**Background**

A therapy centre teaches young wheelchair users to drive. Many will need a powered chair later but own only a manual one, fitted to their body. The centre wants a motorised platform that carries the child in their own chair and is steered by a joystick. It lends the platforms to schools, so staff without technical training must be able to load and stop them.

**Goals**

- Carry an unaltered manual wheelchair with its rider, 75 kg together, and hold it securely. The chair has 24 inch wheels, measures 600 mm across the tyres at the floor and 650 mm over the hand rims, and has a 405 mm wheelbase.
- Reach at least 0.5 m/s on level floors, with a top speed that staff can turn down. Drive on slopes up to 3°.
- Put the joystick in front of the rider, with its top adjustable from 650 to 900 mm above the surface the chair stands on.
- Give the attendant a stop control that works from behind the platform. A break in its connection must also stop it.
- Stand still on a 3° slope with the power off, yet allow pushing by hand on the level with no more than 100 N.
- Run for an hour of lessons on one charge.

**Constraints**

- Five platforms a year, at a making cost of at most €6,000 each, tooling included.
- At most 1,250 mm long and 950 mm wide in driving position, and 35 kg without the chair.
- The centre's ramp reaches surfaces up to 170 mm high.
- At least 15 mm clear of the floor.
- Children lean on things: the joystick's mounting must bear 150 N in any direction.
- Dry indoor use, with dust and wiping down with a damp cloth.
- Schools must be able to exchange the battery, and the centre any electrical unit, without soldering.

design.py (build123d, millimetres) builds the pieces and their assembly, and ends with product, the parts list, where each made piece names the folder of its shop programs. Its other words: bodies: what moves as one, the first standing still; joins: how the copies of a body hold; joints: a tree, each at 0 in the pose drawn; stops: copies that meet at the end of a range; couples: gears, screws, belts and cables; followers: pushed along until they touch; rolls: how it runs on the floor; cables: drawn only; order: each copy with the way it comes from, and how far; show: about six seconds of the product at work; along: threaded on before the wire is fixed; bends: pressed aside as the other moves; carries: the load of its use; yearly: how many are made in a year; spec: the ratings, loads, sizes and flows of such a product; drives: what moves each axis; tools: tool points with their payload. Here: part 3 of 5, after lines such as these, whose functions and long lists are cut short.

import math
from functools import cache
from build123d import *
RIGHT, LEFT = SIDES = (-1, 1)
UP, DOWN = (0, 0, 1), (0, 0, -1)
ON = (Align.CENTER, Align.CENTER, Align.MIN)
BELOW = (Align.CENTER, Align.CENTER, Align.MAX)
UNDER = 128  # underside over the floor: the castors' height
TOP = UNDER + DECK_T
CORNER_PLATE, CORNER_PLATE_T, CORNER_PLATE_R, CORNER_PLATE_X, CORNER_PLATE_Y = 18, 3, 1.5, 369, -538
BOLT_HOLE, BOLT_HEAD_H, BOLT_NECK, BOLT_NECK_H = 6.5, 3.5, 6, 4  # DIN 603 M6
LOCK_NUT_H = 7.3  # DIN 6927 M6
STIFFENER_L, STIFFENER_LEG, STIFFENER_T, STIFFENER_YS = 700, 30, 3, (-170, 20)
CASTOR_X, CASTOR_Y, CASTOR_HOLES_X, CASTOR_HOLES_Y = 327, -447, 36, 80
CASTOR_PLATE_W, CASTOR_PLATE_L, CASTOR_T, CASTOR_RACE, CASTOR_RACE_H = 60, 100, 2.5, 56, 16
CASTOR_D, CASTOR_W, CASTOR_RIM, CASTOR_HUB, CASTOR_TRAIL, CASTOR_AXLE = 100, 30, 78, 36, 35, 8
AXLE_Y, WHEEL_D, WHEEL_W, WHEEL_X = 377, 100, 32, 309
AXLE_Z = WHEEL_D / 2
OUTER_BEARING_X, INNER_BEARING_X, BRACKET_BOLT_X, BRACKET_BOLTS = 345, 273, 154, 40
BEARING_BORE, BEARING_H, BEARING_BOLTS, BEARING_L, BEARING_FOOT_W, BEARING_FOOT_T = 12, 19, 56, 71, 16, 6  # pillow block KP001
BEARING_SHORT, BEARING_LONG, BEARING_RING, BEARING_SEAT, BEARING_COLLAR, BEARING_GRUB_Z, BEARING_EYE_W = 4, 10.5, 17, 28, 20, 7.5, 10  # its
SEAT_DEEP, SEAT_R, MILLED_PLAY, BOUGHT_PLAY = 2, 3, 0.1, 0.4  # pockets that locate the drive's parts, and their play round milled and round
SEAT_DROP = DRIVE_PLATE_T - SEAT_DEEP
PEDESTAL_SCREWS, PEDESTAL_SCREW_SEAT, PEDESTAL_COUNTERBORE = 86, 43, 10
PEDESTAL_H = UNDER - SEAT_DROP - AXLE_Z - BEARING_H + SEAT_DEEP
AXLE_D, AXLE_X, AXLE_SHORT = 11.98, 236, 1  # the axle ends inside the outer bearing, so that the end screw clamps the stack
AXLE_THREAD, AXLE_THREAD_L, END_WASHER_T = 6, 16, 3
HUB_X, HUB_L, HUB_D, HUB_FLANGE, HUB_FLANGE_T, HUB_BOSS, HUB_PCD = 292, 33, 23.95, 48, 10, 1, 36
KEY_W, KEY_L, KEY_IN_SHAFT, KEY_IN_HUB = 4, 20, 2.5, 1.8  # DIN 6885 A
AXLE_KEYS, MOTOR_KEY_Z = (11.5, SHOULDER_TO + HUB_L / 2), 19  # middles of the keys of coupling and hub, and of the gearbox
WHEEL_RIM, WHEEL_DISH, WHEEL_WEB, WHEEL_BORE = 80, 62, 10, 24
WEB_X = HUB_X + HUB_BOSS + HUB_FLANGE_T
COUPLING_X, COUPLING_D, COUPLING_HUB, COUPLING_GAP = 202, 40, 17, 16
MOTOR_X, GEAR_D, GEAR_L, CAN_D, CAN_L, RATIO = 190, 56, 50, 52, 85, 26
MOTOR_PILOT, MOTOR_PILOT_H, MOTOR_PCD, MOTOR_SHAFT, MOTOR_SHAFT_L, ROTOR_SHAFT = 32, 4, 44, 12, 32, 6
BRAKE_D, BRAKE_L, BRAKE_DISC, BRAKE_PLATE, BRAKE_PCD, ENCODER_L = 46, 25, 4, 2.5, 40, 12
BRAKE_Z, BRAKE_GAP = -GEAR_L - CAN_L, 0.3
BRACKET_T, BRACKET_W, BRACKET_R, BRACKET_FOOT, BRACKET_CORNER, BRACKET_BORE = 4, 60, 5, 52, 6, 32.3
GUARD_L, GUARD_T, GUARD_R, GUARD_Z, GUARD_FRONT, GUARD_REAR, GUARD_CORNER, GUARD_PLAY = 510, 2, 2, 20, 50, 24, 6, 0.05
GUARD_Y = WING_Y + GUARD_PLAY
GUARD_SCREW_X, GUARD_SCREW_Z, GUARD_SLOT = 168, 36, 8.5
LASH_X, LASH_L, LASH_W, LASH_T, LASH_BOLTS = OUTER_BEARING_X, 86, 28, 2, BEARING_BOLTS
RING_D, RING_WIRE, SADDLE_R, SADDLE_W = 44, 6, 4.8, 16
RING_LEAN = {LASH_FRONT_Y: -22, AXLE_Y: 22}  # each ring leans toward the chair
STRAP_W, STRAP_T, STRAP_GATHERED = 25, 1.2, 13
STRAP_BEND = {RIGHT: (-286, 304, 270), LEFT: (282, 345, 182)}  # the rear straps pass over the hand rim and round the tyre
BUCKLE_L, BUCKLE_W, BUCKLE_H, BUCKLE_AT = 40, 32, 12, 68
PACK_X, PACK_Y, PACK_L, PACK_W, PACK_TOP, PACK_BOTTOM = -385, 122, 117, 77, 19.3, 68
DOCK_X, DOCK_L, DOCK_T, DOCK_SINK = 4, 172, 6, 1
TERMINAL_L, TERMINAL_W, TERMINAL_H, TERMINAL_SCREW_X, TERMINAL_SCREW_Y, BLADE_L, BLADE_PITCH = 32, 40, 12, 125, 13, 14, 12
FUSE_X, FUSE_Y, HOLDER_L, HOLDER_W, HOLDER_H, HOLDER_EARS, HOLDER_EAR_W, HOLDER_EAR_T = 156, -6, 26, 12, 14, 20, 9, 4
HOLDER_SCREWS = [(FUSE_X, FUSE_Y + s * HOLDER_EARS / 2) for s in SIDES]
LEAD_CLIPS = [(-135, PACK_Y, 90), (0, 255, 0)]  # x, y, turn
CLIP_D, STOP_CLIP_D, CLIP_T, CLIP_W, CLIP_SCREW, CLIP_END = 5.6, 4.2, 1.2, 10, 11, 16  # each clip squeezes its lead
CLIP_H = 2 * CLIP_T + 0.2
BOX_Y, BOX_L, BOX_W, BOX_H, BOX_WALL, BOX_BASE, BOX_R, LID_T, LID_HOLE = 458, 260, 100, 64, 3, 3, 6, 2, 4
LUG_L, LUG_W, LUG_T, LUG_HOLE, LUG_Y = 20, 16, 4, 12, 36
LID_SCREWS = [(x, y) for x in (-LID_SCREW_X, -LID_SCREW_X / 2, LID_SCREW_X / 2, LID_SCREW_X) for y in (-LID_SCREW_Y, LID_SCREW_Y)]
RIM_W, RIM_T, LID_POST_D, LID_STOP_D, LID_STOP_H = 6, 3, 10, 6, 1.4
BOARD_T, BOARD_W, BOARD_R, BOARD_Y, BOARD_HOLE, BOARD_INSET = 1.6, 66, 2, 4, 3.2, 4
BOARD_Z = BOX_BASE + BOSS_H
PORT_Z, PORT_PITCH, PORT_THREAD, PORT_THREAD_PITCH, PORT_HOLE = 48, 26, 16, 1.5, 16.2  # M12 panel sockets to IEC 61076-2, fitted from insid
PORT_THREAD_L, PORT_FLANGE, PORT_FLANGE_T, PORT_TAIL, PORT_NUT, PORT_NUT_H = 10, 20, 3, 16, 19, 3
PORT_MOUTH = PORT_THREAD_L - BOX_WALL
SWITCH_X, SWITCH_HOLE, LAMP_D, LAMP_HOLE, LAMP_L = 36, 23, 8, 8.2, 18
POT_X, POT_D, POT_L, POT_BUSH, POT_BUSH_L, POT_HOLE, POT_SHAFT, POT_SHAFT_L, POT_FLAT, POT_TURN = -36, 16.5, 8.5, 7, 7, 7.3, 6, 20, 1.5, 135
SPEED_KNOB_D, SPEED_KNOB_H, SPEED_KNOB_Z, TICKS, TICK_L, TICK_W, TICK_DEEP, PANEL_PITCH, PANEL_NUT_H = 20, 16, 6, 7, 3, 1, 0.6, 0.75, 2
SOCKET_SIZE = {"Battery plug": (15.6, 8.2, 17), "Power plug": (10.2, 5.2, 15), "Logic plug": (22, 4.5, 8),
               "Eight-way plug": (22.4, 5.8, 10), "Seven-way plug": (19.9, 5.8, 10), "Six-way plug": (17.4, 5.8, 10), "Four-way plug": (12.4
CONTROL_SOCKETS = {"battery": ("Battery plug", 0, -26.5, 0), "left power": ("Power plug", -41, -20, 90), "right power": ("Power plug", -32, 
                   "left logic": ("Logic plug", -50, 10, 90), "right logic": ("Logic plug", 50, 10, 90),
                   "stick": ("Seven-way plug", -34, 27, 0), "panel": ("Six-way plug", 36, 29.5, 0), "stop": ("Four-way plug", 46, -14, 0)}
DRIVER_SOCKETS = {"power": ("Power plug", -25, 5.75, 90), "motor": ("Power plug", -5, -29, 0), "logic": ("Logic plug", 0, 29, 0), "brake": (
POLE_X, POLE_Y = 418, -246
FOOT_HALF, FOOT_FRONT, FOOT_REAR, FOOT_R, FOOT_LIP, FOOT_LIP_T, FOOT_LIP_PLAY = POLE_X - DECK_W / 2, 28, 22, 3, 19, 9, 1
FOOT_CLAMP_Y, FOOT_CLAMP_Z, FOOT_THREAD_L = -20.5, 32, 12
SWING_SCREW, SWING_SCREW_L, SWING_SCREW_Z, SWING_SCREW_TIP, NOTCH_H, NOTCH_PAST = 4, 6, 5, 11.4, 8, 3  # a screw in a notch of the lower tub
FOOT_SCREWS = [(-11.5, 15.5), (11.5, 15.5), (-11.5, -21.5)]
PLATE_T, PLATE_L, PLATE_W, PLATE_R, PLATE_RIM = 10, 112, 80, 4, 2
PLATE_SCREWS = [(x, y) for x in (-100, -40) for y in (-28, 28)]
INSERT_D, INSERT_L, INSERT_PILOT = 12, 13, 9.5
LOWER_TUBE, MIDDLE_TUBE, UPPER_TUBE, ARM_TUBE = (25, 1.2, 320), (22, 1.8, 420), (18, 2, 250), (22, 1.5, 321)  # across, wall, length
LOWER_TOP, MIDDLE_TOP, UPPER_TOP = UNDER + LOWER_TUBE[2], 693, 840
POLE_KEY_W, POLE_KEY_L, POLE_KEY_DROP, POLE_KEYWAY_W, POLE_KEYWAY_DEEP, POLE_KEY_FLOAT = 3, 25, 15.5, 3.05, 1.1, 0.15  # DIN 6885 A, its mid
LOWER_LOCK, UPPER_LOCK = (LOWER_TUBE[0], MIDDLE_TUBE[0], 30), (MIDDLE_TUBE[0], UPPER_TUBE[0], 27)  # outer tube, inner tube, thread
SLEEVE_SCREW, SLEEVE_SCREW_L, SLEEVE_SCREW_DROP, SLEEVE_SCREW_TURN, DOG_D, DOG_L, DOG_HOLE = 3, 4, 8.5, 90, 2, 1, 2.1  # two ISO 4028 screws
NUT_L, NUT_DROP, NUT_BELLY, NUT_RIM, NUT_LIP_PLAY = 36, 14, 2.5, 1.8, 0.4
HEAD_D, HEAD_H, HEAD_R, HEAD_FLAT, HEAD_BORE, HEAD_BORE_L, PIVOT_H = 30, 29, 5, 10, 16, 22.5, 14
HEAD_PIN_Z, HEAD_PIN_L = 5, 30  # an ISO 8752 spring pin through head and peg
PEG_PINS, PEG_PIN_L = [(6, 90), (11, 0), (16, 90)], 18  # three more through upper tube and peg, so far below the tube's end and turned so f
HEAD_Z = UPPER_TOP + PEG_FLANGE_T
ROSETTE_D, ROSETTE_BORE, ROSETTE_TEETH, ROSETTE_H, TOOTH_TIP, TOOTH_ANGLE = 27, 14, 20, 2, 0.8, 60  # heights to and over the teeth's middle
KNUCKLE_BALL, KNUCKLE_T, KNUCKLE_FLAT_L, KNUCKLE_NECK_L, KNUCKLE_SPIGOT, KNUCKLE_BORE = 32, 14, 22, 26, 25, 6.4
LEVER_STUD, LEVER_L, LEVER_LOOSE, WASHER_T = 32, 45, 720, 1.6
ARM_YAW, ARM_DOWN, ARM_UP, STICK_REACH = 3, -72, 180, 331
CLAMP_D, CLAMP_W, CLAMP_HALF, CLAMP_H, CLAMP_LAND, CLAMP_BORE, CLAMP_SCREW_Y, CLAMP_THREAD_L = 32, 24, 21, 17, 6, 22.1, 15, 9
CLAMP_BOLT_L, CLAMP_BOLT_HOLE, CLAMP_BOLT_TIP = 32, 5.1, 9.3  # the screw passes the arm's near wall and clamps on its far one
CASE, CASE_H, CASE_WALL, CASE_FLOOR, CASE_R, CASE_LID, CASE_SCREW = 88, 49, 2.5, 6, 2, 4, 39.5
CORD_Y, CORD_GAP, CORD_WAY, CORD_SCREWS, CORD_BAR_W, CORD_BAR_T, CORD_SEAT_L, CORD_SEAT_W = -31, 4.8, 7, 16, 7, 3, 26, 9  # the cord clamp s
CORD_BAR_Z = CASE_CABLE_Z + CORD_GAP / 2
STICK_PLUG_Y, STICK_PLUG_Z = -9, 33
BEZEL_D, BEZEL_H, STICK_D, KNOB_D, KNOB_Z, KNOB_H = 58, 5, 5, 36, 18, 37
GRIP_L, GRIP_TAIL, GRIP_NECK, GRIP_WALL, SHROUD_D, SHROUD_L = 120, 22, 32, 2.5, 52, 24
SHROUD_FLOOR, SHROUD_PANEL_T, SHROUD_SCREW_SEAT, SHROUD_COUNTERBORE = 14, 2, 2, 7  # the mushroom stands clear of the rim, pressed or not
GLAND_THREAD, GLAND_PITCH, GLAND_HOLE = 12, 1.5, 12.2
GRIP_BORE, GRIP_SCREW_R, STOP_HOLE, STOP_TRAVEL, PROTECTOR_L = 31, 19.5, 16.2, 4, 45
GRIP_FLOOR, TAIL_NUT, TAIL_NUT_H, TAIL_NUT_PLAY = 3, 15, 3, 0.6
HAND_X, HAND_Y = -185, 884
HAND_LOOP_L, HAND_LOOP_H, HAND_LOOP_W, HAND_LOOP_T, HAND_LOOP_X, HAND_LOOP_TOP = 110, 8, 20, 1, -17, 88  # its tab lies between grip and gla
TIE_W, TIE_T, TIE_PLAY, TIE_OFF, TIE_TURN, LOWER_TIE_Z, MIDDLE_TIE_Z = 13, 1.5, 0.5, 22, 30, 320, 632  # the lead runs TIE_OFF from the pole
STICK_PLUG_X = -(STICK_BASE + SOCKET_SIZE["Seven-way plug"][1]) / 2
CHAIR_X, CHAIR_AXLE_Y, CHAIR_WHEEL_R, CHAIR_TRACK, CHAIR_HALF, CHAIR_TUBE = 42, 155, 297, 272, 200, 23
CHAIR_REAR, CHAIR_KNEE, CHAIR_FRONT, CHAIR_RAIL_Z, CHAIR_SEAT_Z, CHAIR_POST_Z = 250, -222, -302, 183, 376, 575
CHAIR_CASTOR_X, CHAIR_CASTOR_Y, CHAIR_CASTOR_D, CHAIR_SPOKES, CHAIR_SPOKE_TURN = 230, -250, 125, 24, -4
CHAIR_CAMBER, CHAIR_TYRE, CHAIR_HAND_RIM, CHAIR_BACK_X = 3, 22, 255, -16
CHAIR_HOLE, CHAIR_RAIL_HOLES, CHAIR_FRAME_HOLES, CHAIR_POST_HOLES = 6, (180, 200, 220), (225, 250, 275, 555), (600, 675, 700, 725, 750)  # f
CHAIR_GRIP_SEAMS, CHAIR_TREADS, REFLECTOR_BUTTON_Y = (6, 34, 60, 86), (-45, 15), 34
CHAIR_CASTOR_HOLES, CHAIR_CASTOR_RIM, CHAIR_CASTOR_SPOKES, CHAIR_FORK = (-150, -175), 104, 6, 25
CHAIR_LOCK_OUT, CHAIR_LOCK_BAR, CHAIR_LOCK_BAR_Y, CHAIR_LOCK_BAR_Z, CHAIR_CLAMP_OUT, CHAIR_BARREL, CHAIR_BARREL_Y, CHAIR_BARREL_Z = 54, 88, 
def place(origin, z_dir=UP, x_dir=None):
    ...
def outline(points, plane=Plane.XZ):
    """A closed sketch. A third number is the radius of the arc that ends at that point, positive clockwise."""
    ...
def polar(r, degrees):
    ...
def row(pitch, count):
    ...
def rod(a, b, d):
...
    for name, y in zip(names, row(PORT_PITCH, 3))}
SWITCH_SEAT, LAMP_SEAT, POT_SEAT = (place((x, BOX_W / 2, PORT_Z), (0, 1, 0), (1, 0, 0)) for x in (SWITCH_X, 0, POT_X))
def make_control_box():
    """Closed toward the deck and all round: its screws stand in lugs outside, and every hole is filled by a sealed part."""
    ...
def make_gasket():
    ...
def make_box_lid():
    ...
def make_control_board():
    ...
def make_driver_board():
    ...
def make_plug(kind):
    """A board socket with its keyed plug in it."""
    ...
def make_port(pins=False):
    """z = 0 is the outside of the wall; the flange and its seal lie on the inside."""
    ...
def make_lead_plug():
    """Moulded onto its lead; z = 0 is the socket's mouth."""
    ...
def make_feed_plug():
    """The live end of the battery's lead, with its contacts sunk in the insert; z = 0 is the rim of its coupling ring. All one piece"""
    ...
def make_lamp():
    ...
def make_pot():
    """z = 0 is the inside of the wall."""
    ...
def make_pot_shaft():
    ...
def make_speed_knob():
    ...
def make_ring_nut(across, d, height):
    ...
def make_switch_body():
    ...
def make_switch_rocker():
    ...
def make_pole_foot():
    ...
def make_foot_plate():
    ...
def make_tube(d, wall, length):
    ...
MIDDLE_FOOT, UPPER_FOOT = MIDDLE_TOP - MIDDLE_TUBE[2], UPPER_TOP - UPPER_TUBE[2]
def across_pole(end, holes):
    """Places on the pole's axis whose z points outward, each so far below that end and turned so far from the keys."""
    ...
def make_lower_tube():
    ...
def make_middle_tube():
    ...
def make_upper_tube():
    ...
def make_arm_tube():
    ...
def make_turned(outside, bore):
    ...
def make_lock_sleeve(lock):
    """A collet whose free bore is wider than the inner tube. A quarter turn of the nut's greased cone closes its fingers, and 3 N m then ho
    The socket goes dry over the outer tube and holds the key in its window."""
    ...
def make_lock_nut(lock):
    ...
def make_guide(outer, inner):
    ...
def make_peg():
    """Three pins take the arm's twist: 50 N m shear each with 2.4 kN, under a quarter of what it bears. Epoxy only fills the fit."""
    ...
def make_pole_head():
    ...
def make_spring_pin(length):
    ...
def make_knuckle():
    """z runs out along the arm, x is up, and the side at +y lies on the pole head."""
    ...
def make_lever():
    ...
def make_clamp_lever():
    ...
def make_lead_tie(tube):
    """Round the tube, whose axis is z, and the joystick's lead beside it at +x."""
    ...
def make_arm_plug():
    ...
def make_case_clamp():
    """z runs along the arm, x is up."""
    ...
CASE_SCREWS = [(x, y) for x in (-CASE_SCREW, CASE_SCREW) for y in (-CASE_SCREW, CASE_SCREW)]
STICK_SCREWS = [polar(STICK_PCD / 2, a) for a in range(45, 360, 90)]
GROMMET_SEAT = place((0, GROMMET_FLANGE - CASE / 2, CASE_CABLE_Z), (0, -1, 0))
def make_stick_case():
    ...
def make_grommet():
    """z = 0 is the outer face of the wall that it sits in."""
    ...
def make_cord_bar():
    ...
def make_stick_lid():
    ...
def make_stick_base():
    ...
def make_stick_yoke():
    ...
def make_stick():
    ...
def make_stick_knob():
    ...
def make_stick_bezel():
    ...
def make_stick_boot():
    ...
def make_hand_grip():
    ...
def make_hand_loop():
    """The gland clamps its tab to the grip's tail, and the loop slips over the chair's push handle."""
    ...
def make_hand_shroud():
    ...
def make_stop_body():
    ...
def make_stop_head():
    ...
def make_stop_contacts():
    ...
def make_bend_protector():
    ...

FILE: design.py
# ---------------------------------------------------------------- lashing, bought

def make_lashing_plate():
    r = SADDLE_R + LASH_T
    with BuildPart() as plate:
        with BuildSketch() as shape:
            Rectangle(LASH_W, LASH_L)
            chamfer(shape.vertices(), 5)
            with GridLocations(0, LASH_BOLTS, 1, 2):
                Rectangle(BOLT_NECK + 0.5, BOLT_NECK + 0.5, mode=Mode.SUBTRACT)
            Rectangle(LASH_W, 2 * r, mode=Mode.SUBTRACT)
        extrude(amount=LASH_T)
        h = RING_WIRE / 2
        extrude(outline([(-r - 1, 0), (-SADDLE_R, 0), (-SADDLE_R, h), (SADDLE_R, h, SADDLE_R), (SADDLE_R, 0), (r + 1, 0), (r + 1, LASH_T), (r, LASH_T), (r, h), (-r, h, -r), (-r, LASH_T), (-r - 1, LASH_T)], Plane.YZ), SADDLE_W / 2, both=True)
    return plate.part


def make_lashing_ring():
    with BuildPart() as ring:
        Torus(RING_D / 2, RING_WIRE / 2)
    return ring.part


def ring_plane(s, y):
    return Plane(Location((s * LASH_X, y, TOP + RING_WIRE / 2), (90 + RING_LEAN[y], 0, 0)) * Location((0, RING_D / 2, 0)))


def strap_run(s, y):
    """Middle line of a strap's loop, from its ring to an upright of the chair. At so many mm along it: point, way, across, half the gap between the two runs."""
    ring, front = ring_plane(s, y), y < 0
    upright = Vector(0, CHAIR_KNEE - CHAIR_FRONT, CHAIR_SEAT_Z - CHAIR_RAIL_Z).normalized() if front else Vector(UP)
    end = Vector(CHAIR_X + s * CHAIR_HALF, CHAIR_FRONT if front else CHAIR_REAR, TOP + CHAIR_RAIL_Z) + upright * (STRAP_W + (19 if front else 7))
    bend = [] if front else [Vector(STRAP_BEND[s])]
    pull = (bend + [end])[0] - ring.origin
    out = (pull - ring.z_dir * pull.dot(ring.z_dir)).normalized()
    start = ring.origin + out * (RING_D / 2)
    with BuildLine() as middle:
        FilletPolyline(start, *bend, end, radius=24) if bend else Line(start, end)
    line, first = middle.wire(), out.cross(ring.z_dir)
    second = ((line % 0).cross(line % 1) if bend else upright - (line % 1) * upright.dot(line % 1)).normalized()
    second *= math.copysign(1, second.cross(line % 1).dot(upright.cross(line % 1)))
    first *= math.copysign(1, first.dot(second))
    near, far = RING_WIRE / 2 + 1.3 + STRAP_T / 2, (CHAIR_TUBE + STRAP_T) / 2 + 0.25

    def along(mm):
        t, twist, spread = min(mm / line.length, 1), min(mm / 30, 1), min(max(1.3 - (line.length - mm) / 60, 0), 1)
        across = (first * (1 - twist) + second * twist) * (1 - spread) + upright * spread
        return line @ t, line % t, across.normalized(), near + (far - near) * spread

    return along, line.length


def buckle_distance(s, y):
    return BUCKLE_AT + 22 * (s == LEFT and y > 0)


def buckle_plane(s, y):
    point, ahead, across, gap = strap_run(s, y)[0](buckle_distance(s, y))
    normal = across.cross(ahead).normalized()
    normal *= math.copysign(1, normal.dot(Vector(0, -1, 1)))
    return Plane(point + normal * gap, x_dir=ahead, z_dir=normal)


def roll_place(s, y):
    return Location((s * LASH_X, ring_plane(s, y).origin.Y, TOP + LASH_T + BOLT_HEAD_H))


def webbing(stations):
    """A band through stations of point, way across and width."""
    sections = []
    for k, (point, across, width) in enumerate(stations):
        ahead = [(b[0] - a[0]).normalized() for a, b in zip(stations[max(k - 1, 0):k + 1], stations[max(k - 1, 0) + 1:k + 2])]
        u, v = across * (width / 2), across.cross(sum(ahead, Vector())).normalized() * (STRAP_T / 2)
        sections.append(Wire.make_polygon([point - u - v, point + u - v, point + u + v, point - u + v]))
    return Solid.make_loft(sections, ruled=True)


def make_strap(s, y):
    """Sewn to the buckle, through the ring, round the chair's upright, through the buckle, and down to the roll."""
    along, length = strap_run(s, y)
    buckle, middle, half = buckle_plane(s, y), buckle_distance(s, y), BUCKLE_L / 2 + 1
    _, ahead, across, _ = along(middle)
    side = math.copysign(1, buckle.z_dir.dot(across.cross(ahead)))
    flat = buckle.y_dir * math.copysign(1, buckle.y_dir.dot(across))

    def run(mm, face):
        point, ahead, across, gap = along(mm)
        return point + across.cross(ahead).normalized() * (face * side * gap), across, min(STRAP_GATHERED + mm / 3, STRAP_W)

    def wrap(mm, face):
        point, ahead, across, gap = along(mm)
        normal = across.cross(ahead).normalized()
        behind = normal.cross(across) * (1 if mm else -1)
        return [(point + normal * (face * side * gap * math.cos(a)) + behind * (gap * math.sin(a)), across, run(mm, face)[2]) for a in (k * math.pi / 8 for k in range(9))]

    layer = lambda x, z: (buckle.from_local_coords((x, 0, z)), flat, STRAP_W)
    low, high = list(range(10, round(middle - half - 4), 10)), list(range(round(middle + half + 6), round(length - 8), 12))
    leaves, lands = layer(-half - 5, 4)[0], roll_place(s, y).position + Vector(0, -42, STRAP_W + STRAP_T / 2 + 0.02)
    loop = Edge.make_bezier(leaves, leaves + buckle.z_dir * 40 - ahead * 30, lands + Vector(0, -55, 4), lands + Vector(0, -4, 0))
    level = Vector(math.copysign(1, flat.X), 0, 0)
    tail = [(loop @ t, (flat * (1 - t) + level * t).normalized(), STRAP_W) for t in (k / 10 for k in range(11))] + [(lands + Vector(0, k, 0), level, STRAP_W) for k in (0, 6)]
    with BuildPart() as strap:
        add(webbing([layer(half - 2, 0), layer(-half, 0), *[run(mm, 1) for mm in low[::-1]], *wrap(0, 1), *[run(mm, -1) for mm in (*low, middle, *high)], *wrap(length, -1),
                     *[run(mm, 1) for mm in high[::-1]], layer(half, STRAP_T + 0.1), layer(-half, STRAP_T + 0.1), *tail]))
    return strap.part


def make_buckle():
    wall = (BUCKLE_W - STRAP_W - 1) / 2
    with BuildPart() as buckle:
        with BuildSketch(Plane.XZ):
            with Locations((0, BUCKLE_H / 2 - 3.5)):
                RectangleRounded(BUCKLE_L, BUCKLE_H, 3.4)
        extrude(amount=BUCKLE_W / 2, both=True)
        inner = BUCKLE_W / 2 - wall
        add(block(-BUCKLE_L, BUCKLE_L, -inner, inner, -STRAP_T / 2, 1.5 * STRAP_T + 0.1), mode=Mode.SUBTRACT)
        add(block(-BUCKLE_L, -12, -inner, inner, 0, BUCKLE_H), mode=Mode.SUBTRACT)
        add(block(4, 13, -inner, inner, 0, BUCKLE_H), mode=Mode.SUBTRACT)
        extrude(outline([(3, 5), (3, 8), (11, 12), (12, 10)]), inner - 1, both=True)  # the cam's thumb tab
        add(rod((-4, -BUCKLE_W / 2 - 0.6, 5), (-4, BUCKLE_W / 2 + 0.6, 5), 4))  # and its pin
    return buckle.part


def make_strap_roll():
    """The spare length, rolled flat and tucked through the ring."""
    half = [(10, 12), (17, 40), (13, 53)]
    with BuildPart() as roll:
        with BuildSketch() as shape:
            Polygon(*[(a * x, b * y) for a, b in ((1, 1), (-1, 1), (-1, -1), (1, -1)) for x, y in half[::a * b]], align=None)
            fillet(shape.vertices(), 11)
        extrude(amount=STRAP_W)
        pinch = [(-60, 0), (-24, 0), (-20, 4.5), (20, 4.5), (24, 0), (60, 0), (60, STRAP_W), (34, STRAP_W), (20, 18, -40), (-20, 18), (-34, STRAP_W, -40), (-60, STRAP_W)]
        extrude(outline(pinch, Plane.YZ), STRAP_W, both=True, mode=Mode.INTERSECT)
        with BuildSketch(Plane.XY.offset(8)):
            with Locations((0, -35), (0, 35)):
                Ellipse(11, 15)
                Ellipse(10, 14, mode=Mode.SUBTRACT)
                Ellipse(5, 10)
        extrude(amount=STRAP_W, mode=Mode.SUBTRACT)
    return roll.part



@cache
def make_chair_frame():
    d, rear, rail, seat = CHAIR_TUBE, CHAIR_REAR, CHAIR_RAIL_Z, CHAIR_SEAT_Z
    with BuildPart() as frame:
        for s in SIDES:
            x = s * CHAIR_HALF
            add(bent_rod([(x, rear, seat), (x, CHAIR_KNEE, seat), (x, CHAIR_FRONT, rail)], d - 1, 45))
            add([rod((x, rear, rail), (x, rear, CHAIR_POST_Z), d - 0.5), rod((x, rear, rail), (x, CHAIR_FRONT, rail), d - 2)])
            with Locations((x, rear, rail), (x, CHAIR_FRONT, rail)):
                Sphere(d / 2)
            add([rod((x, y, rail), (x, y + 12, seat), d - 4) for y in (48, -8)])
        side = Plane((-CHAIR_HALF - 8, CHAIR_AXLE_Y, CHAIR_WHEEL_R), x_dir=(0, -1, 0), z_dir=(-1, 0, 0))  # only the right side has its guard
        guard = [polar(300, 30), (*polar(300, 112), -300), polar(215, 108), (*polar(150, 22), 250), (*polar(235, 14), -45)]
        extrude(outline(guard, side), 4.5, dir=(-1, 0, 0))
        extrude(outline(sector(299, 303, 30, 112), side), 30, dir=(-1, 0, 0))
        extrude(outline(sector(214, 220, 48, 84), side), 4.5, dir=(-1, 0, 0), mode=Mode.SUBTRACT)
        with BuildSketch(side):  # the guard's clamp knob
            with Locations(polar(236, 30)):
                Circle(12)
        extrude(amount=12)
        add([rod((-CHAIR_HALF, y, z), (CHAIR_HALF, y, z), d - 5) for y, z in ((120, seat), (-70, seat), (90, rail))])
        holes = [(rear, z) for z in CHAIR_FRAME_HOLES] + [(y, z) for y in CHAIR_RAIL_HOLES for z in (rail, seat)] + [(y, rail) for y in CHAIR_CASTOR_HOLES]
        add([rod((-CHAIR_HALF - d, y, z), (CHAIR_HALF + d, y, z), CHAIR_HOLE) for y, z in holes], mode=Mode.SUBTRACT)
    return frame.part


def make_chair_push_frame():
    d, rear = CHAIR_TUBE - 1, CHAIR_REAR
    seams = [(r, z + dz) for z, top in zip(CHAIR_GRIP_SEAMS, (16.5, 18, 18, 18.5)) for r, dz in ((top, -1.5), (top - 1.5, 0), (top, 1.5))]
    grip = make_turned([(0, 104), (16, 100), (20, 92), *seams[::-1], (16, 0)], [(0, 0)])
    with BuildPart() as parts:
        for s in SIDES:
            x, handle, window = s * CHAIR_HALF, 6 + s * 146, CHAIR_BACK_X + s * 178
            add([rod((x, rear + 2, CHAIR_POST_Z), (x, rear + 2, 810), d), bent_rod([(handle, 300, 615), (handle, 300, 950), (handle, 410, 942)], d, 48),
                 *[rod((x, rear + 2, z), (handle, 306, z), 34) for z in (643, 779)], block(window - 34, window + 34, 226, 256, 680, 738, 5),
                 Location((handle, 340, 947), (-94, 0, 0)) * grip])
            add([block(handle - 17, handle + 17, 282, 345, 757, 801, 4), block(handle - 19, handle + 19, 280, 325, 617, 669, 4),  # the handle's clamps, with lever and screws
                 Location((handle + s * 20, 318, 782), (-22, 0, 0)) * block(-5, 5, -8, 8, -85, 8, 3), *[rod((handle, 312, z), (handle + s * 23, 312, z), 11) for z in (629, 657)],
                 rod((x, rear + 2, 779), (x + s * 17, rear + 2, 779), 11)])
            add([rod((x - d, rear + 2, z), (x + d, rear + 2, z), CHAIR_HOLE) for z in CHAIR_POST_HOLES], mode=Mode.SUBTRACT)
        add([rod((-140, 306, 643), (152, 306, 643), 18), block(-25, 25, 270, 316, 520, 830, 4), rod((0, 310, 800), (0, 335, 800), 14), block(-8, 8, 332, 350, 778, 822, 7)])  # cross bar, and the back shell's carrier with its wing screw
        add([make_chair_back(), block(-CHAIR_HALF - 50, -CHAIR_HALF - 8, 0, 400, 0, CHAIR_WHEEL_R + 304)], mode=Mode.SUBTRACT)
    return parts.part


@cache
def make_chair_seat_pan():
    rail, seat, y = CHAIR_RAIL_Z, CHAIR_SEAT_Z, CHAIR_AXLE_Y
    with BuildPart() as parts:
        add([block(4 - CHAIR_HALF, CHAIR_HALF - 4, -205, CHAIR_REAR - 14, seat + CHAIR_TUBE / 2, 412), block(-30, 30, -200, -175, 330, seat + 15),
             Location((8, -200, 290), (-24, -12, 0)) * block(-58, 58, -34, 34, -95, 70, 28)])  # with the knee block, folded down
        for s in SIDES:
            x = s * CHAIR_HALF
            add([block(x + s * 13, x + s * 24, y - 16, y + 16, rail - 18, seat + 14), *[block(x - s * 15, x + s * 18, y - 14, y + 14, z - 15, z + 15) for z in (rail, seat)]])  # axle plate
            add([block(x - s * 14, x + s * CHAIR_LOCK_OUT, -205, -155, 325, seat + 16, 10), rod(*[(x + s * out, CHAIR_LOCK_BAR_Y, CHAIR_LOCK_BAR_Z) for out in (30, CHAIR_LOCK_BAR)], 20),
                 rod((x + s * 42, -190, seat), (x + s * 40, -243, 505), 20), rod((x, -166, seat), (x, -138, seat), CHAIR_TUBE + 3)])  # wheel lock, with its band round the tube
        add(make_chair_frame(), mode=Mode.SUBTRACT)
    return parts.part


def make_chair_knee_hinge():
    with BuildPart() as hinge:
        add([block(x, x + 13, -232, -180, 340, 382, 5) for x in (30, 47)])
        add(rod((26, -214, 361), (64, -214, 361), 14))
        add(make_chair_seat_pan(), mode=Mode.SUBTRACT)
    return hinge.part


def make_chair_screw():
    with BuildPart() as head:
        revolve(outline([(0, 0), (5, 0), (5, 0.6), (2.5, 3, -4), (0, 3)]), Axis.Z)
        add(hexagon(3, 3, -2), mode=Mode.SUBTRACT)
    return head.part

def make_chair_foot_rest(s):
    """With the fork of the chair's castor; each rest is set to its own height."""
    x, rail, stem, y, top = s * CHAIR_HALF, CHAIR_RAIL_Z, s * CHAIR_CASTOR_X, CHAIR_CASTOR_Y, CHAIR_CASTOR_D
    middle, z = (-107, 92) if s == RIGHT else (76, 70)
    rest = Location((middle, -360, z), (-8, 0, 0))
    with BuildPart() as parts:
        for k in SIDES:
            extrude(outline([(-236, top + 8), (-204, top + 8), (y + 12, 52), (y - 10, 55)], Plane.YZ.offset(stem + k * 22)), 2, both=True)
        for window in ([(-231, 120), (-219, 120), (-226, 101), (-237, 101)], [(-239, 94), (-229, 94), (-237, 76), (-245, 76)]):
            extrude(outline(window, Plane.YZ.offset(stem)), CHAIR_FORK, both=True, mode=Mode.SUBTRACT)
        add([block(x - s * 16, stem + s * CHAIR_CLAMP_OUT, -238, -195, rail - 19, rail + 30, 7), rod((stem, -220, 135), (stem, -220, rail), 28), rod((stem, -220, 135), (stem, -220, top + 19), 33),
             block(stem - 26, stem + 26, -238, -202, top + 3, top + 15, 4), rod((stem - CHAIR_FORK, y, top / 2), (stem + CHAIR_FORK, y, top / 2), 8)])
        add([rest * block(-56, 56, -75, 80, -5, 0, 2), *[rest * block(k * 50, k * 55, -40, 78, -3, 24, 2) for k in SIDES],
             rest * Location((0, 35, -2), (65, 0, 0)) * make_tube(108, 4, 36).moved(Location((0, 0, -18))).split(Plane.XZ.offset(-8), Keep.BOTTOM)])  # plate, cheeks and strap
        add([rest * block(-46, 46, y - 10, y + 10, -1, 0.8) for y in CHAIR_TREADS])
        add([bent_rod([(x - s * 12, -215, rail + 5), (x - s * 34, -235, rail), (x - s * 34, -300, z - 22), (middle - s * 35, -300, z - 22)], 19, 20),
             block(middle - 30, middle + 30, -315, -288, z - 30, z - 10, 3)])
        add([rod(*[(x - s * inward, CHAIR_BARREL_Y, CHAIR_BARREL_Z) for inward in (0, 48)], CHAIR_BARREL), rod((x - s * 30, CHAIR_BARREL_Y, CHAIR_BARREL_Z), (x - s * 34, -290, z - 5), 16)])  # its pivot
        add(rod((x, CHAIR_REAR, rail), (x, CHAIR_FRONT, rail), CHAIR_TUBE - 2), mode=Mode.SUBTRACT)
    return parts.part


def make_chair_seat():
    rear, front, half = 237, -256, CHAIR_HALF + 7
    with BuildPart() as seat:
        for z, inset in ((412, 12), (424, 3), (440, 0), (458, 1), (476, 6), (490, 18), (497, 44)):
            with BuildSketch(Plane.XY.offset(z)):
                with Locations((0, (rear + front + 0.8 * inset) / 2)):
                    RectangleRounded(2 * (half - inset), rear - front - 1.2 * inset, 26)
        loft()
    return seat.part


@cache
def make_chair_back():
    middle, curve = 250, 560
    rings = [(497, 184, 38), (510, 188, 42), (600, 192, 42), (700, 194, 42), (790, 193, 42), (812, 188, 42), (832, 170, 42), (862, 130, 42), (888, 104, 40), (901, 78, 34), (907, 40, 18)]  # z, half width, thickness
    with BuildPart() as back:
        for z, half, thickness in rings:
            lean = max(z - 800, 0) / 9
            y = middle + lean - curve + math.sqrt(curve ** 2 - half ** 2)
            with BuildSketch(Plane.XY.offset(z)):
                SlotArc(Edge.make_three_point_arc((CHAIR_BACK_X - half, y), (CHAIR_BACK_X, middle + lean), (CHAIR_BACK_X + half, y)), thickness)
        loft(ruled=True)
        with BuildSketch(Plane.XZ):  # notches for the side supports
            with Locations([(CHAIR_BACK_X + s * 205, 709) for s in SIDES]):
                RectangleRounded(120, 68, 18)
        extrude(amount=-400, mode=Mode.SUBTRACT)
        add(block(-CHAIR_HALF - 50, -CHAIR_HALF - 8, 0, 400, 0, CHAIR_WHEEL_R + 304), mode=Mode.SUBTRACT)  # behind the guard
    return back.part


def make_chair_tyre():
    with BuildPart() as tyre:
        Torus(CHAIR_WHEEL_R - CHAIR_TYRE / 2, CHAIR_TYRE / 2)
        Cylinder(CHAIR_WHEEL_R - 5, 30, mode=Mode.SUBTRACT)
    return tyre.part


def make_chair_rim():
    r = CHAIR_WHEEL_R
    with BuildPart() as rim:
        revolve(outline([(r - 32, -6), (r - 24, -11), (r - 5, -9.8, -20), (r - 5, 9.8), (r - 24, 11, -20), (r - 32, 6)]), Axis.Z)
    return rim.part


def make_chair_axle():
    inner = CHAIR_HALF + 24.3 - CHAIR_TRACK
    with BuildPart() as axle:
        revolve(outline([(0, inner), (6, inner), (6, 22), (23, 22), (22, 26), (15, 28), (0, 29)]), Axis.Z)
    return axle.part


def make_chair_spokes():
    r = CHAIR_WHEEL_R - 32.15
    with BuildPart() as spokes:
        revolve(outline([(6, -36), (24, -36), (24, -28), (15, -24), (15, 10), (24, 14), (24, 22), (6, 22)]), Axis.Z)
        add([rod((*polar(21, a), 18 if k % 2 else -32), (*polar(r, a), 0), 2) for k in range(CHAIR_SPOKES) for a in [360 * k / CHAIR_SPOKES + CHAIR_SPOKE_TURN]])
    return spokes.part


def make_chair_hand_rim():
    with BuildPart() as rim:
        with BuildSketch(Plane.XZ):
            with Locations((CHAIR_HAND_RIM, 30)):
                Circle(9.5)
        revolve(axis=Axis.Z)
        with PolarLocations(CHAIR_WHEEL_R - 38.05, 6, 7):
            Box(12, 10, 26, align=ON)  # lugs
    return rim.part


def make_chair_reflector():
    with BuildPart() as reflector:
        with BuildSketch():
            Ellipse(20, 42)
        extrude(amount=8)
        chamfer(reflector.edges().group_by(Axis.Z)[-1], 3)
        with Locations([(0, s * REFLECTOR_BUTTON_Y) for s in SIDES]):
            Cylinder(12, 4, align=ON)
            Cylinder(8, 10, align=ON)
    return reflector.part


def make_chair_castor():
    with BuildPart() as wheel:
        Cylinder(CHAIR_CASTOR_D / 2, 38)
        fillet(wheel.edges().filter_by(GeomType.CIRCLE), 9)
        Hole(CHAIR_CASTOR_RIM / 2)
    return wheel.part


def make_chair_castor_hub():
    r = CHAIR_CASTOR_RIM / 2
    with BuildPart() as hub:
        Cylinder(r, 36)
        Hole(r - 5)
        with PolarLocations(r / 2, CHAIR_CASTOR_SPOKES):
            Box(r - 6, 6, 24)
        Cylinder(11, 40)
        Hole(4)
    return hub.part


# ---------------------------------------------------------------- fasteners

KEY_SIZE = {4: 3, 5: 4, 6: 5}


def shank(d, length):
    return [(d / 2, 0), (d / 2, 0.12 * d - length), (0.38 * d, -length), (0, -length)]


def make_cap_screw(d, length):
    head = {4: 7, 5: 8.5, 6: 10}[d] / 2
    with BuildPart() as screw:
        revolve(outline([(0, d), (head - 0.1 * d, d), (head, 0.9 * d), (head, 0), *shank(d, length)]), Axis.Z)
        add(hexagon(KEY_SIZE[d], d, -0.55 * d), mode=Mode.SUBTRACT)
    return screw.part


def make_set_screw(d, length):
    with BuildPart() as screw:
        revolve(outline([(0, 0), *shank(d, length)]), Axis.Z)
        add(hexagon(d / 2, 0, -0.39 * length), mode=Mode.SUBTRACT)
    return screw.part


def make_dog_screw():
    """z = 0 is its shoulder."""
    r, top = SLEEVE_SCREW / 2, SLEEVE_SCREW_L - DOG_L
    with BuildPart() as screw:
        revolve(outline([(0, top), (r - 0.3, top), (r, top - 0.3), (r, 0), (DOG_D / 2, 0), (DOG_D / 2, -DOG_L), (0, -DOG_L)]), Axis.Z)
        add(hexagon(r, top, -top / 2), mode=Mode.SUBTRACT)
    return screw.part


def cross_recess(d, top):
    return [block(-a, a, -b, b, top - 0.45 * d, top) for a, b in ((0.5 * d, 0.1 * d), (0.1 * d, 0.5 * d))]


def make_pan_screw(d, length, pointed=True):
    head, top = 0.945 * d, 0.82 * d
    tip = [(d / 2, 0), (d / 2, 0.8 * d - length), (0.1 * d, -length), (0, -length)] if pointed else shank(d, length)
    with BuildPart() as screw:
        revolve(outline([(0, top), (0.6 * d, top), (head, 0.45 * d, 0.45 * d), (head, 0), *tip]), Axis.Z)
        add(cross_recess(d, top), mode=Mode.SUBTRACT)
    return screw.part


def make_wood_screw(d, length):
    with BuildPart() as screw:
        revolve(outline([(0, 0), (d, 0), (d / 2, -d / 2), (d / 2, 1.2 * d - length), (0.04 * d, -length), (0, -length)]), Axis.Z)
        add(cross_recess(d, 0), mode=Mode.SUBTRACT)
    return screw.part


def make_carriage_bolt(length, thread):
    with BuildPart() as bolt:
        revolve(outline([(0, BOLT_HEAD_H), (8, 0, 10.9), (2.7, 0), (2.7, thread - length), (3, thread - length), *shank(6, length)[1:]]), Axis.Z)
        Box(BOLT_NECK, BOLT_NECK, BOLT_NECK_H, align=BELOW)
    return bolt.part


def make_flange_nut():
    with BuildPart() as nut:
        add(hexagon(10, 0, LOCK_NUT_H))
        revolve(outline([(0, 0), (7.1, 0), (7.1, 1.1), (5, 2), (0, 2)]), Axis.Z)
        Hole(3)
    return nut.part


def make_washer(d, bore, thickness):
    return make_tube(d, (d - bore) / 2, thickness)


def make_wood_insert():
    with BuildPart() as insert:
        Cylinder(INSERT_D / 2, INSERT_L, align=BELOW)
        Hole(3)
        add(hexagon(6.2, 0, -3), mode=Mode.SUBTRACT)
    return insert.part


# ---------------------------------------------------------------- places

def on_axle(s, x, way=1):
    return place((s * x, AXLE_Y, AXLE_Z), (way * s, 0, 0), DOWN)


def under_deck(x, y, below=0, turn=0):
    return place((x, y, UNDER - below), DOWN, (*polar(1, turn), 0))


def on_pole(z):
    return Location((POLE_X, POLE_Y, z))


def on_tubes(z):
    return on_pole(z) * Rotation(0, 0, ARM_YAW)


def bolt_head(x, y):
    return Location((x, y, TOP + LASH_T * ((x, y) in LASHED)))


RADIAL = Rotation(0, 90, 0)
CASTORS = [Location((s * CASTOR_X, CASTOR_Y, UNDER)) for s in SIDES]
BEARINGS = [on_axle(s, x, way) for s in SIDES for x, way in ((INNER_BEARING_X, -1), (OUTER_BEARING_X, 1))]
MOTORS = [on_axle(s, MOTOR_X) for s in SIDES]
OUTPUTS = [at * Rotation(0, 0, 90) for at in MOTORS]
BRAKES = [on_axle(s, MOTOR_X + BRAKE_Z) * Rotation(0, 0, 180 * (s == RIGHT)) for s in SIDES]  # both release levers point to the rear
COUPLINGS = [at for s, output in zip(SIDES, OUTPUTS) for at in (output * Location((0, 0, COUPLING_X - MOTOR_X)), on_axle(s, COUPLING_X + 2 * COUPLING_HUB + COUPLING_GAP, -1))]
KEYS = [at * Location((BEARING_BORE / 2 - KEY_IN_SHAFT, 0, z)) * RADIAL for s, output in zip(SIDES, OUTPUTS) for at, z in ((output, MOTOR_KEY_Z), *[(on_axle(s, AXLE_X), z) for z in AXLE_KEYS])]
PEDESTALS = [under_deck(s * x, AXLE_Y, SEAT_DROP, 90) for s in SIDES for x in BEARING_XS]
NUTS = ([under_deck(x, y, CASTOR_T) for x, y in CASTOR_BOLTS] + [under_deck(x, y, WASHER_T) for x, y in LASH_FRONT_BOLTS] + [under_deck(x, y, SEAT_DROP + BRACKET_T) for x, y in MOTOR_BOLTS]
        + [under_deck(x, y, SEAT_DROP + PEDESTAL_H - SEAT_DEEP + BEARING_FOOT_T) for x, y in PEDESTAL_BOLTS])
PACK = Location((PACK_X, PACK_Y, UNDER))
HOLDER = PACK * place((FUSE_X, FUSE_Y, -DOCK_T), DOWN, (1, 0, 0))
FUSE = HOLDER * Location((0, 0, HOLDER_H))
BOX = Location((0, BOX_Y, UNDER), (0, 180, 0))
BOARD_AT = [BOX * Location((x, BOARD_Y, BOARD_Z)) for x, _ in BOARDS]  # control, left driver, right driver
SOCKETS = {(k, name): (kind, BOARD_AT[k] * Location((x, y, BOARD_T), (0, 0, turn))) for k, sockets in enumerate((CONTROL_SOCKETS, DRIVER_SOCKETS, DRIVER_SOCKETS)) for name, (kind, x, y, turn) in sockets.items()}
PORT_AT = {name: BOX * at for name, at in PORTS.items()}
SWITCH, LAMP, POT = BOX * SWITCH_SEAT, BOX * LAMP_SEAT, BOX * POT_SEAT * Location((0, 0, -BOX_WALL))
LID_Z = BOX_H + LID_STOP_H
HEAD = on_tubes(HEAD_Z)
PIVOT = HEAD * Location((0, -HEAD_FLAT - 2 * ROSETTE_H - KNUCKLE_T / 2, PIVOT_H))
ARM = PIVOT * place((0, 0, 0), (-1, 0, 0), UP)
LEVER_SEAT = PIVOT * place((0, -KNUCKLE_T / 2, 0), (0, -1, 0), DOWN)
STICK_CASE = PIVOT * Location((-STICK_REACH, 0, CLAMP_H))
STICK = STICK_CASE * Location((0, 0, CASE_H + CASE_LID))
CORD_BAR = STICK_CASE * Location((0, CORD_Y, CORD_BAR_Z))
HAND_TILT = math.degrees(math.atan((SHROUD_D - GRIP_TAIL) / 2 / (GRIP_L - 1)))
HAND = Location((HAND_X, HAND_Y, GRIP_TAIL / 2 - 0.1), (0, 90 - HAND_TILT, 0))
STOP = HAND * Location((0, 0, GRIP_L + SHROUD_FLOOR))
CHAIR = Location((CHAIR_X, 0, TOP))
CHAIR_AXLE_Z = polar(CHAIR_WHEEL_R - CHAIR_TYRE / 2, CHAIR_CAMBER)[0] + CHAIR_TYRE / 2
CHAIR_WHEELS = [CHAIR * place((s * CHAIR_TRACK, CHAIR_AXLE_Y, CHAIR_AXLE_Z), (s, 0, 0), UP) * Rotation(0, CHAIR_CAMBER, 0) for s in SIDES]
CHAIR_CASTORS = [CHAIR * Location((s * CHAIR_CASTOR_X, CHAIR_CASTOR_Y, CHAIR_CASTOR_D / 2)) * RADIAL for s in SIDES]
LOCKS = [(LOWER_LOCK, LOWER_TOP), (UPPER_LOCK, MIDDLE_TOP)]
SLEEVE_SCREWS = [on_tubes(top) * at * Location((0, 0, outer / 2)) for (outer, _, _), top in LOCKS for at in across_pole(0, [(SLEEVE_SCREW_DROP, s * SLEEVE_SCREW_TURN) for s in SIDES])]
PEG_PIN_AT = [on_tubes(UPPER_TOP) * at * Location((0, 0, PEG_PIN_L / 2)) for at in across_pole(0, PEG_PINS)]


def sockets(kind):
    return [at for name, at in SOCKETS.values() if name == kind]


def ports(kind, z=0):
    return [at * Location((0, 0, z)) for name, at in PORT_AT.items() if name.endswith(kind)]


def each(places, piece):
    return [at * piece for at in places]


if __name__ == "__main__":
    assembly = Compound(children=[
        Location((0, 0, UNDER)) * make_deck(),  # Deck-1
        *each([Location((s * SIDE_STRIP_X, 0, TOP)) for s in SIDES], make_side_strip()),  # Side strip
        Location((0, REAR_STRIP_Y, TOP)) * make_rear_strip(),  # Rear strip-1
        *each([under_deck(x, y) for x, y in STRIP_SCREWS], make_wood_screw(3, 35)),  # Strip screw
        *each([Location((x, y, TOP)) for x, y in CORNER_SCREWS], make_corner_plate()),  # Corner plate
        *each([Location((x, y, TOP + CORNER_PLATE_T)) for x, y in CORNER_SCREWS], make_wood_screw(3, 16)),  # Corner screw
        *each([under_deck(0, y, turn=180) for y in STIFFENER_YS], make_stiffener()),  # Stiffener
        *each([under_deck(x, y, STIFFENER_T) for x, y in STIFFENER_PILOTS], make_wood_screw(4, 16)),  # Stiffener screw
        *each([bolt_head(x, y) for x, y in SHORT_BOLTS], make_carriage_bolt(35, 18)),  # Deck bolt
        *each([bolt_head(x, y) for x, y in MOTOR_BOLTS], make_carriage_bolt(45, 18)),  # Motor bolt
        *each([bolt_head(x, y) for x, y in PEDESTAL_BOLTS], make_carriage_bolt(100, 18)),  # Pedestal bolt
        *each(NUTS, make_flange_nut()),  # Flange nut
        *each([under_deck(x, y) for x, y in LASH_FRONT_BOLTS], make_washer(18, 6.4, WASHER_T)),  # Large washer
        *each(CASTORS, make_castor_plate()),  # Castor plate
        *each(CASTORS, make_castor_fork()),  # Castor fork
        *each(CASTORS, make_castor_pedal()),  # Castor pedal
        *each([at * CASTOR_AXLE_AT for at in CASTORS], make_castor_centre()),  # Castor wheel
        *each([at * CASTOR_AXLE_AT for at in CASTORS], make_tread(CASTOR_D, CASTOR_RIM, CASTOR_W)),  # Castor tyre
        *each([under_deck(0, AXLE_Y, turn=180 * (s == RIGHT)) for s in SIDES], make_drive_plate()),  # Drive plate
        *each(MOTORS, make_motor_bracket()),  # Motor bracket
        Location((0, AXLE_Y, GUARD_Z)) * make_motor_guard(),  # Motor guard-1
        *each([place((s * GUARD_SCREW_X, AXLE_Y + k * (GUARD_Y + GUARD_T), GUARD_SCREW_Z), (0, k, 0)) for k in SIDES for s in SIDES], make_cap_screw(5, 8)),  # Guard screw
        *each(MOTORS, make_gearbox()),  # Gearbox
        *each(OUTPUTS, make_gear_output()),  # Gearbox output
        *each([on_axle(s, MOTOR_X - GEAR_L) for s in SIDES], make_motor_stator()),  # Motor stator
        *each([on_axle(s, MOTOR_X - GEAR_L) for s in SIDES], make_motor_rotor()),  # Motor rotor
        *each(BRAKES, make_brake_body()),  # Brake coil
        *each(BRAKES, make_brake_plate()),  # Brake armature
        *each(BRAKES, make_brake_disc()),  # Brake disc
        *each(BRAKES, make_brake_lever()),  # Brake lever
        *each([on_axle(s, MOTOR_X + BRAKE_Z - BRAKE_L) for s in SIDES], make_encoder_magnet()),  # Encoder magnet
        *each([on_axle(s, MOTOR_X + BRAKE_Z - BRAKE_L) for s in SIDES], make_encoder()),  # Encoder
        *each([at * Location((*polar(MOTOR_PCD / 2, a), BRACKET_T)) for at in MOTORS for a in range(45, 360, 90)], make_cap_screw(5, 12)),  # Motor screw
        *each(COUPLINGS, make_coupling_hub()),  # Coupling hub
        *each([on_axle(s, COUPLING_X + COUPLING_HUB) for s in SIDES], make_coupling_disc()),  # Coupling disc
        *each([at * Location((MOTOR_SHAFT / 2 - KEY_IN_SHAFT + KEY_W + 12, 0, COUPLING_HUB / 2)) * RADIAL for at in COUPLINGS], make_set_screw(6, 12)),  # Coupling screw
        *each([on_axle(s, AXLE_X) for s in SIDES], make_axle()),  # Axle
        *each(KEYS, make_key(KEY_W, KEY_L)),  # Key
        *each([on_axle(s, HUB_X) for s in SIDES], make_hub()),  # Hub
        *each([on_axle(s, HUB_X + HUB_L) for s in SIDES], make_hub_spacer()),  # Hub spacer
        *each([on_axle(s, WHEEL_X) for s in SIDES], make_wheel_centre()),  # Drive wheel
        *each([on_axle(s, WHEEL_X) for s in SIDES], make_tread(WHEEL_D, WHEEL_RIM, WHEEL_W)),  # Drive tyre
        *each([on_axle(s, WEB_X + WHEEL_WEB) * Location(polar(HUB_PCD / 2, a)) for s in SIDES for a in range(45, 360, 90)], make_cap_screw(5, 20)),  # Wheel screw
        *each([on_axle(s, OUTER_BEARING_X + BEARING_LONG) for s in SIDES], make_washer(17, 6.4, END_WASHER_T)),  # End washer
        *each([on_axle(s, OUTER_BEARING_X + BEARING_LONG + END_WASHER_T) for s in SIDES], make_cap_screw(6, 16)),  # Axle screw
        *each(BEARINGS, make_bearing_housing()),  # Pillow block
        *each(BEARINGS, make_bearing_outer_ring()),  # Bearing outer ring
        *each(BEARINGS, make_bearing_inner_ring()),  # Bearing inner ring
        *each([at * Location((AXLE_D / 2 + 4, 0, BEARING_GRUB_Z)) * RADIAL for at in BEARINGS], make_set_screw(4, 4)),  # Grub screw
        *each(PEDESTALS, make_pedestal()),  # Pedestal
        *each([at * Location((x, 0, PEDESTAL_SCREW_SEAT)) for at in PEDESTALS for x in row(PEDESTAL_SCREWS, 2)], make_cap_screw(5, 50)),  # Pedestal screw
        PACK * make_dock(),  # Battery dock-1
        *each([under_deck(x, y, DOCK_T - DOCK_SINK) for x, y in DOCK_PILOTS], make_wood_screw(4, 20)),  # Dock screw
        PACK * make_terminal_block(),  # Battery terminal-1
        *each([PACK * place((TERMINAL_SCREW_X, s * TERMINAL_SCREW_Y, -DOCK_T - 3.5), DOWN) for s in SIDES], make_pan_screw(2.9, 9.5)),  # Terminal screw
        HOLDER * make_fuse_holder(),  # Fuse holder-1
        *each([PACK * place((x, y, -DOCK_T - HOLDER_EAR_T), DOWN) for x, y in HOLDER_SCREWS], make_pan_screw(2.9, 9.5)),  # Holder screw
        FUSE * make_fuse(),  # Main fuse-1
        FUSE * make_fuse_cap(),  # Fuse cap-1
        PACK * make_pack(),  # Battery-1
        PACK * make_pack_latch(),  # Battery latch-1
        PACK * make_pack_base(),  # Battery base-1
        *each([under_deck(x, y, turn=turn) for x, y, turn in LEAD_CLIPS + STICK_CLIPS], make_clip(CLIP_D)),  # Cable clip
        *each([under_deck(x, y, turn=turn) for x, y, turn in STOP_CLIPS], make_clip(STOP_CLIP_D)),  # Stop lead clip
        *each([under_deck(x, y, CLIP_H) for x, y in CLIP_PILOTS], make_pan_screw(3.9, 16)),  # Deck clip screw
        BOX * make_control_box(),  # Control box-1
        *each([under_deck(x, y, LUG_T) for x, y in BOX_PILOTS], make_pan_screw(3.9, 16)),  # Box screw
        BOARD_AT[0] * make_control_board(),  # Control board-1
        *each(BOARD_AT[1:], make_driver_board()),  # Driver board
        *each([BOX * Location((x, y, BOARD_Z + BOARD_T)) for x, y in BOARD_SCREWS], make_pan_screw(2.9, 9.5)),  # Board screw
        *each(sockets("Battery plug"), make_plug("Battery plug")),  # Battery plug
        *each(sockets("Power plug"), make_plug("Power plug")),  # Power plug
        *each(sockets("Logic plug"), make_plug("Logic plug")),  # Logic plug
        *each(sockets("Eight-way plug"), make_plug("Eight-way plug")),  # Eight-way plug
        *each(sockets("Seven-way plug"), make_plug("Seven-way plug")),  # Seven-way plug
        *each(sockets("Six-way plug"), make_plug("Six-way plug")),  # Six-way plug
        *each(sockets("Four-way plug"), make_plug("Four-way plug")),  # Four-way plug
        *each(ports("battery"), make_port(pins=True)),  # Battery socket
        *each(ports("battery", PORT_MOUTH), make_feed_plug()),  # Battery lead plug
        *each(ports("motor"), make_port()),  # Motor socket
        *each(ports("motor", PORT_MOUTH), make_lead_plug()),  # Motor lead plug
        *each(ports("brake"), make_port()),  # Brake socket
        *each(ports("brake", PORT_MOUTH), make_lead_plug()),  # Brake lead plug
        *each(ports("stick"), make_port()),  # Stick socket
        *each(ports("stick", PORT_MOUTH), make_lead_plug()),  # Stick lead plug
        *each(ports("stop"), make_port()),  # Stop socket
        *each(ports("stop", PORT_MOUTH), make_lead_plug()),  # Stop lead plug
        *each(PORT_AT.values(), make_ring_nut(PORT_NUT, PORT_THREAD, PORT_NUT_H)),  # Socket nut
        SWITCH * make_switch_body(),  # Main switch-1
        SWITCH * make_switch_rocker(),  # Switch rocker-1
        LAMP * make_lamp(),  # Lamp-1
        LAMP * Location((0, 0, -BOX_WALL - PANEL_NUT_H)) * make_ring_nut(10, LAMP_D, PANEL_NUT_H),  # Lamp nut-1
        POT * make_pot(),  # Speed pot-1
        POT * make_pot_shaft(),  # Speed pot shaft-1
        POT * Location((0, 0, BOX_WALL)) * make_ring_nut(10, POT_BUSH, PANEL_NUT_H),  # Speed pot nut-1
        POT * make_speed_knob(),  # Speed knob-1
        BOX * Location((0, 0, BOX_H)) * make_gasket(),  # Lid gasket-1
        BOX * Location((0, 0, LID_Z)) * make_box_lid(),  # Box lid-1
        *each([BOX * Location((x, y, LID_Z + LID_T)) for x, y in LID_SCREWS], make_pan_screw(3.5, 13)),  # Lid screw
        *each([under_deck(x, y) for x, y in INSERTS], make_wood_insert()),  # Wood insert
        on_pole(UNDER) * make_pole_foot(),  # Pole foot-1
        on_pole(UNDER - PLATE_T) * make_foot_plate(),  # Foot plate-1
        *each([under_deck(POLE_X + x, POLE_Y + y, PLATE_T) for x, y in FOOT_SCREWS + PLATE_SCREWS], make_cap_screw(6, 20)),  # Foot screw
        on_pole(UNDER) * Location((FOOT_HALF, FOOT_CLAMP_Y, FOOT_CLAMP_Z)) * RADIAL * make_cap_screw(6, 30),  # Foot clamp screw-1
        on_pole(UNDER) * Location((SWING_SCREW_TIP + SWING_SCREW_L, 0, SWING_SCREW_Z)) * RADIAL * make_set_screw(SWING_SCREW, SWING_SCREW_L),  # Swing stop screw-1
        on_tubes(UNDER) * make_lower_tube(),  # Lower tube-1
        on_tubes(LOWER_TOP) * make_lock_sleeve(LOWER_LOCK),  # Lower sleeve-1
        on_pole(LOWER_TOP - NUT_DROP) * make_lock_nut(LOWER_LOCK),  # Lower lock nut-1

        on_tubes(MIDDLE_FOOT) * make_middle_tube(),  # Middle tube-1
        on_pole(MIDDLE_FOOT) * make_guide(LOWER_TUBE, MIDDLE_TUBE),  # Lower guide-1
        on_tubes(MIDDLE_TOP) * make_lock_sleeve(UPPER_LOCK),  # Upper sleeve-1
        on_pole(MIDDLE_TOP - NUT_DROP) * make_lock_nut(UPPER_LOCK),  # Upper lock nut-1
        on_tubes(UPPER_FOOT) * make_upper_tube(),  # Upper tube-1
        on_pole(UPPER_FOOT) * make_guide(MIDDLE_TUBE, UPPER_TUBE),  # Upper guide-1
        *each([on_tubes(top - POLE_KEY_DROP) * Location((inner / 2 - POLE_KEYWAY_DEEP, 0, 0)) * RADIAL for (_, inner, _), top in LOCKS], make_key(POLE_KEY_W, POLE_KEY_L)),  # Pole key
        *each(SLEEVE_SCREWS, make_dog_screw()),  # Sleeve screw
        on_pole(LOWER_TIE_Z) * Rotation(0, 0, TIE_TURN) * make_lead_tie(LOWER_TUBE),  # Lower tie-1
        on_pole(MIDDLE_TIE_Z) * Rotation(0, 0, TIE_TURN) * make_lead_tie(MIDDLE_TUBE),  # Middle tie-1
        HEAD * make_peg(),  # Peg-1
        *each(PEG_PIN_AT, make_spring_pin(PEG_PIN_L)),  # Peg pin
        HEAD * make_pole_head(),  # Pole head-1
        HEAD * Location((HEAD_PIN_L / 2, 0, HEAD_PIN_Z)) * RADIAL * make_spring_pin(HEAD_PIN_L),  # Head pin-1
        ARM * make_knuckle(),  # Knuckle-1
        LEVER_SEAT * make_washer(12, 6.4, WASHER_T),  # Lever washer-1
        LEVER_SEAT * Location((0, 0, WASHER_T)) * make_lever(),  # Clamping lever-1
        ARM * Location((0, 0, KNUCKLE_NECK_L)) * make_arm_tube(),  # Arm tube-1
        ARM * Location((0, 0, KNUCKLE_NECK_L + ARM_TUBE[2])) * make_arm_plug(),  # Arm plug-1
        ARM * Location((0, 0, STICK_REACH)) * make_case_clamp(),  # Case clamp-1
        ARM * place((0, CLAMP_BOLT_L - CLAMP_BOLT_TIP, STICK_REACH), (0, 1, 0), DOWN) * make_clamp_lever(),  # Case clamp screw-1
        STICK_CASE * make_stick_case(),  # Joystick case-1
        *each([STICK_CASE * Location((0, s * CLAMP_SCREW_Y, CASE_FLOOR)) for s in SIDES], make_cap_screw(4, 12)),  # Case screw
        STICK_CASE * GROMMET_SEAT * make_grommet(),  # Grommet-1
        CORD_BAR * make_cord_bar(),  # Cord clamp-1
        *each([CORD_BAR * Location((x, 0, CORD_BAR_T)) for x in row(CORD_SCREWS, 2)], make_pan_screw(2.9, 13)),  # Clip screw
        STICK * make_stick_lid(),  # Joystick lid-1
        *each([STICK * Location(at) for at in CASE_SCREWS], make_pan_screw(2.2, 9.5)),  # Joystick lid screw
        STICK * make_stick_base(),  # Joystick base-1
        STICK_CASE * place((STICK_PLUG_X, STICK_PLUG_Y, STICK_PLUG_Z + SOCKET_SIZE["Seven-way plug"][2]), DOWN, (0, 1, 0)) * make_plug("Seven-way plug"),  # Joystick plug-1
        STICK * make_stick_yoke(),  # Joystick yoke-1
        STICK * make_stick(),  # Joystick shaft-1
        STICK * make_stick_knob(),  # Joystick knob-1
        STICK * make_stick_boot(),  # Joystick boot-1
        STICK * make_stick_bezel(),  # Joystick bezel-1
        *each([STICK * Location((x, y, BEZEL_H - 2)) for x, y in STICK_SCREWS], make_pan_screw(3, 12, pointed=False)),  # Bezel screw
        HAND * make_hand_grip(),  # Hand grip-1
        HAND * make_hand_loop(),  # Hand loop-1
        HAND * Location((0, 0, GRIP_L)) * make_hand_shroud(),  # Hand shroud-1
        *each([HAND * Location((s * GRIP_SCREW_R, 0, GRIP_L + SHROUD_SCREW_SEAT)) for s in SIDES], make_pan_screw(2.9, 9.5)),  # Shroud screw
        STOP * make_stop_body(),  # Stop button-1
        STOP * make_stop_head(),  # Stop button head-1
        STOP * Location((0, 0, -SHROUD_PANEL_T - 4)) * make_ring_nut(19, 16, 4),  # Stop button nut-1
        STOP * make_stop_contacts(),  # Stop contacts-1
        HAND * Location((0, 0, -HAND_LOOP_T), (180, 0, 0)) * make_bend_protector(),  # Bend protector-1
        HAND * Location((0, 0, GRIP_FLOOR)) * make_ring_nut(TAIL_NUT, GLAND_THREAD, TAIL_NUT_H),  # Tail nut-1
        *each([Location((s * LASH_X, y, TOP)) for s, y in LASHINGS], make_lashing_plate()),  # Lashing plate
        *each([ring_plane(s, y).location for s, y in LASHINGS], make_lashing_ring()),  # Lashing ring
        make_strap(*LASHINGS[0]),  # Right front strap-1
        make_strap(*LASHINGS[1]),  # Left front strap-1
        make_strap(*LASHINGS[2]),  # Right rear strap-1
        make_strap(*LASHINGS[3]),  # Left rear strap-1
        *each([buckle_plane(s, y).location for s, y in LASHINGS], make_buckle()),  # Cam buckle
        *each([roll_place(s, y) for s, y in LASHINGS], make_strap_roll()),  # Strap roll
        CHAIR * make_chair_frame(),  # Chair frame-1
        CHAIR * make_chair_push_frame(),  # Chair push frame-1
        CHAIR * make_chair_seat_pan(),  # Chair seat pan-1
        CHAIR * make_chair_foot_rest(RIGHT),  # Chair right foot rest-1
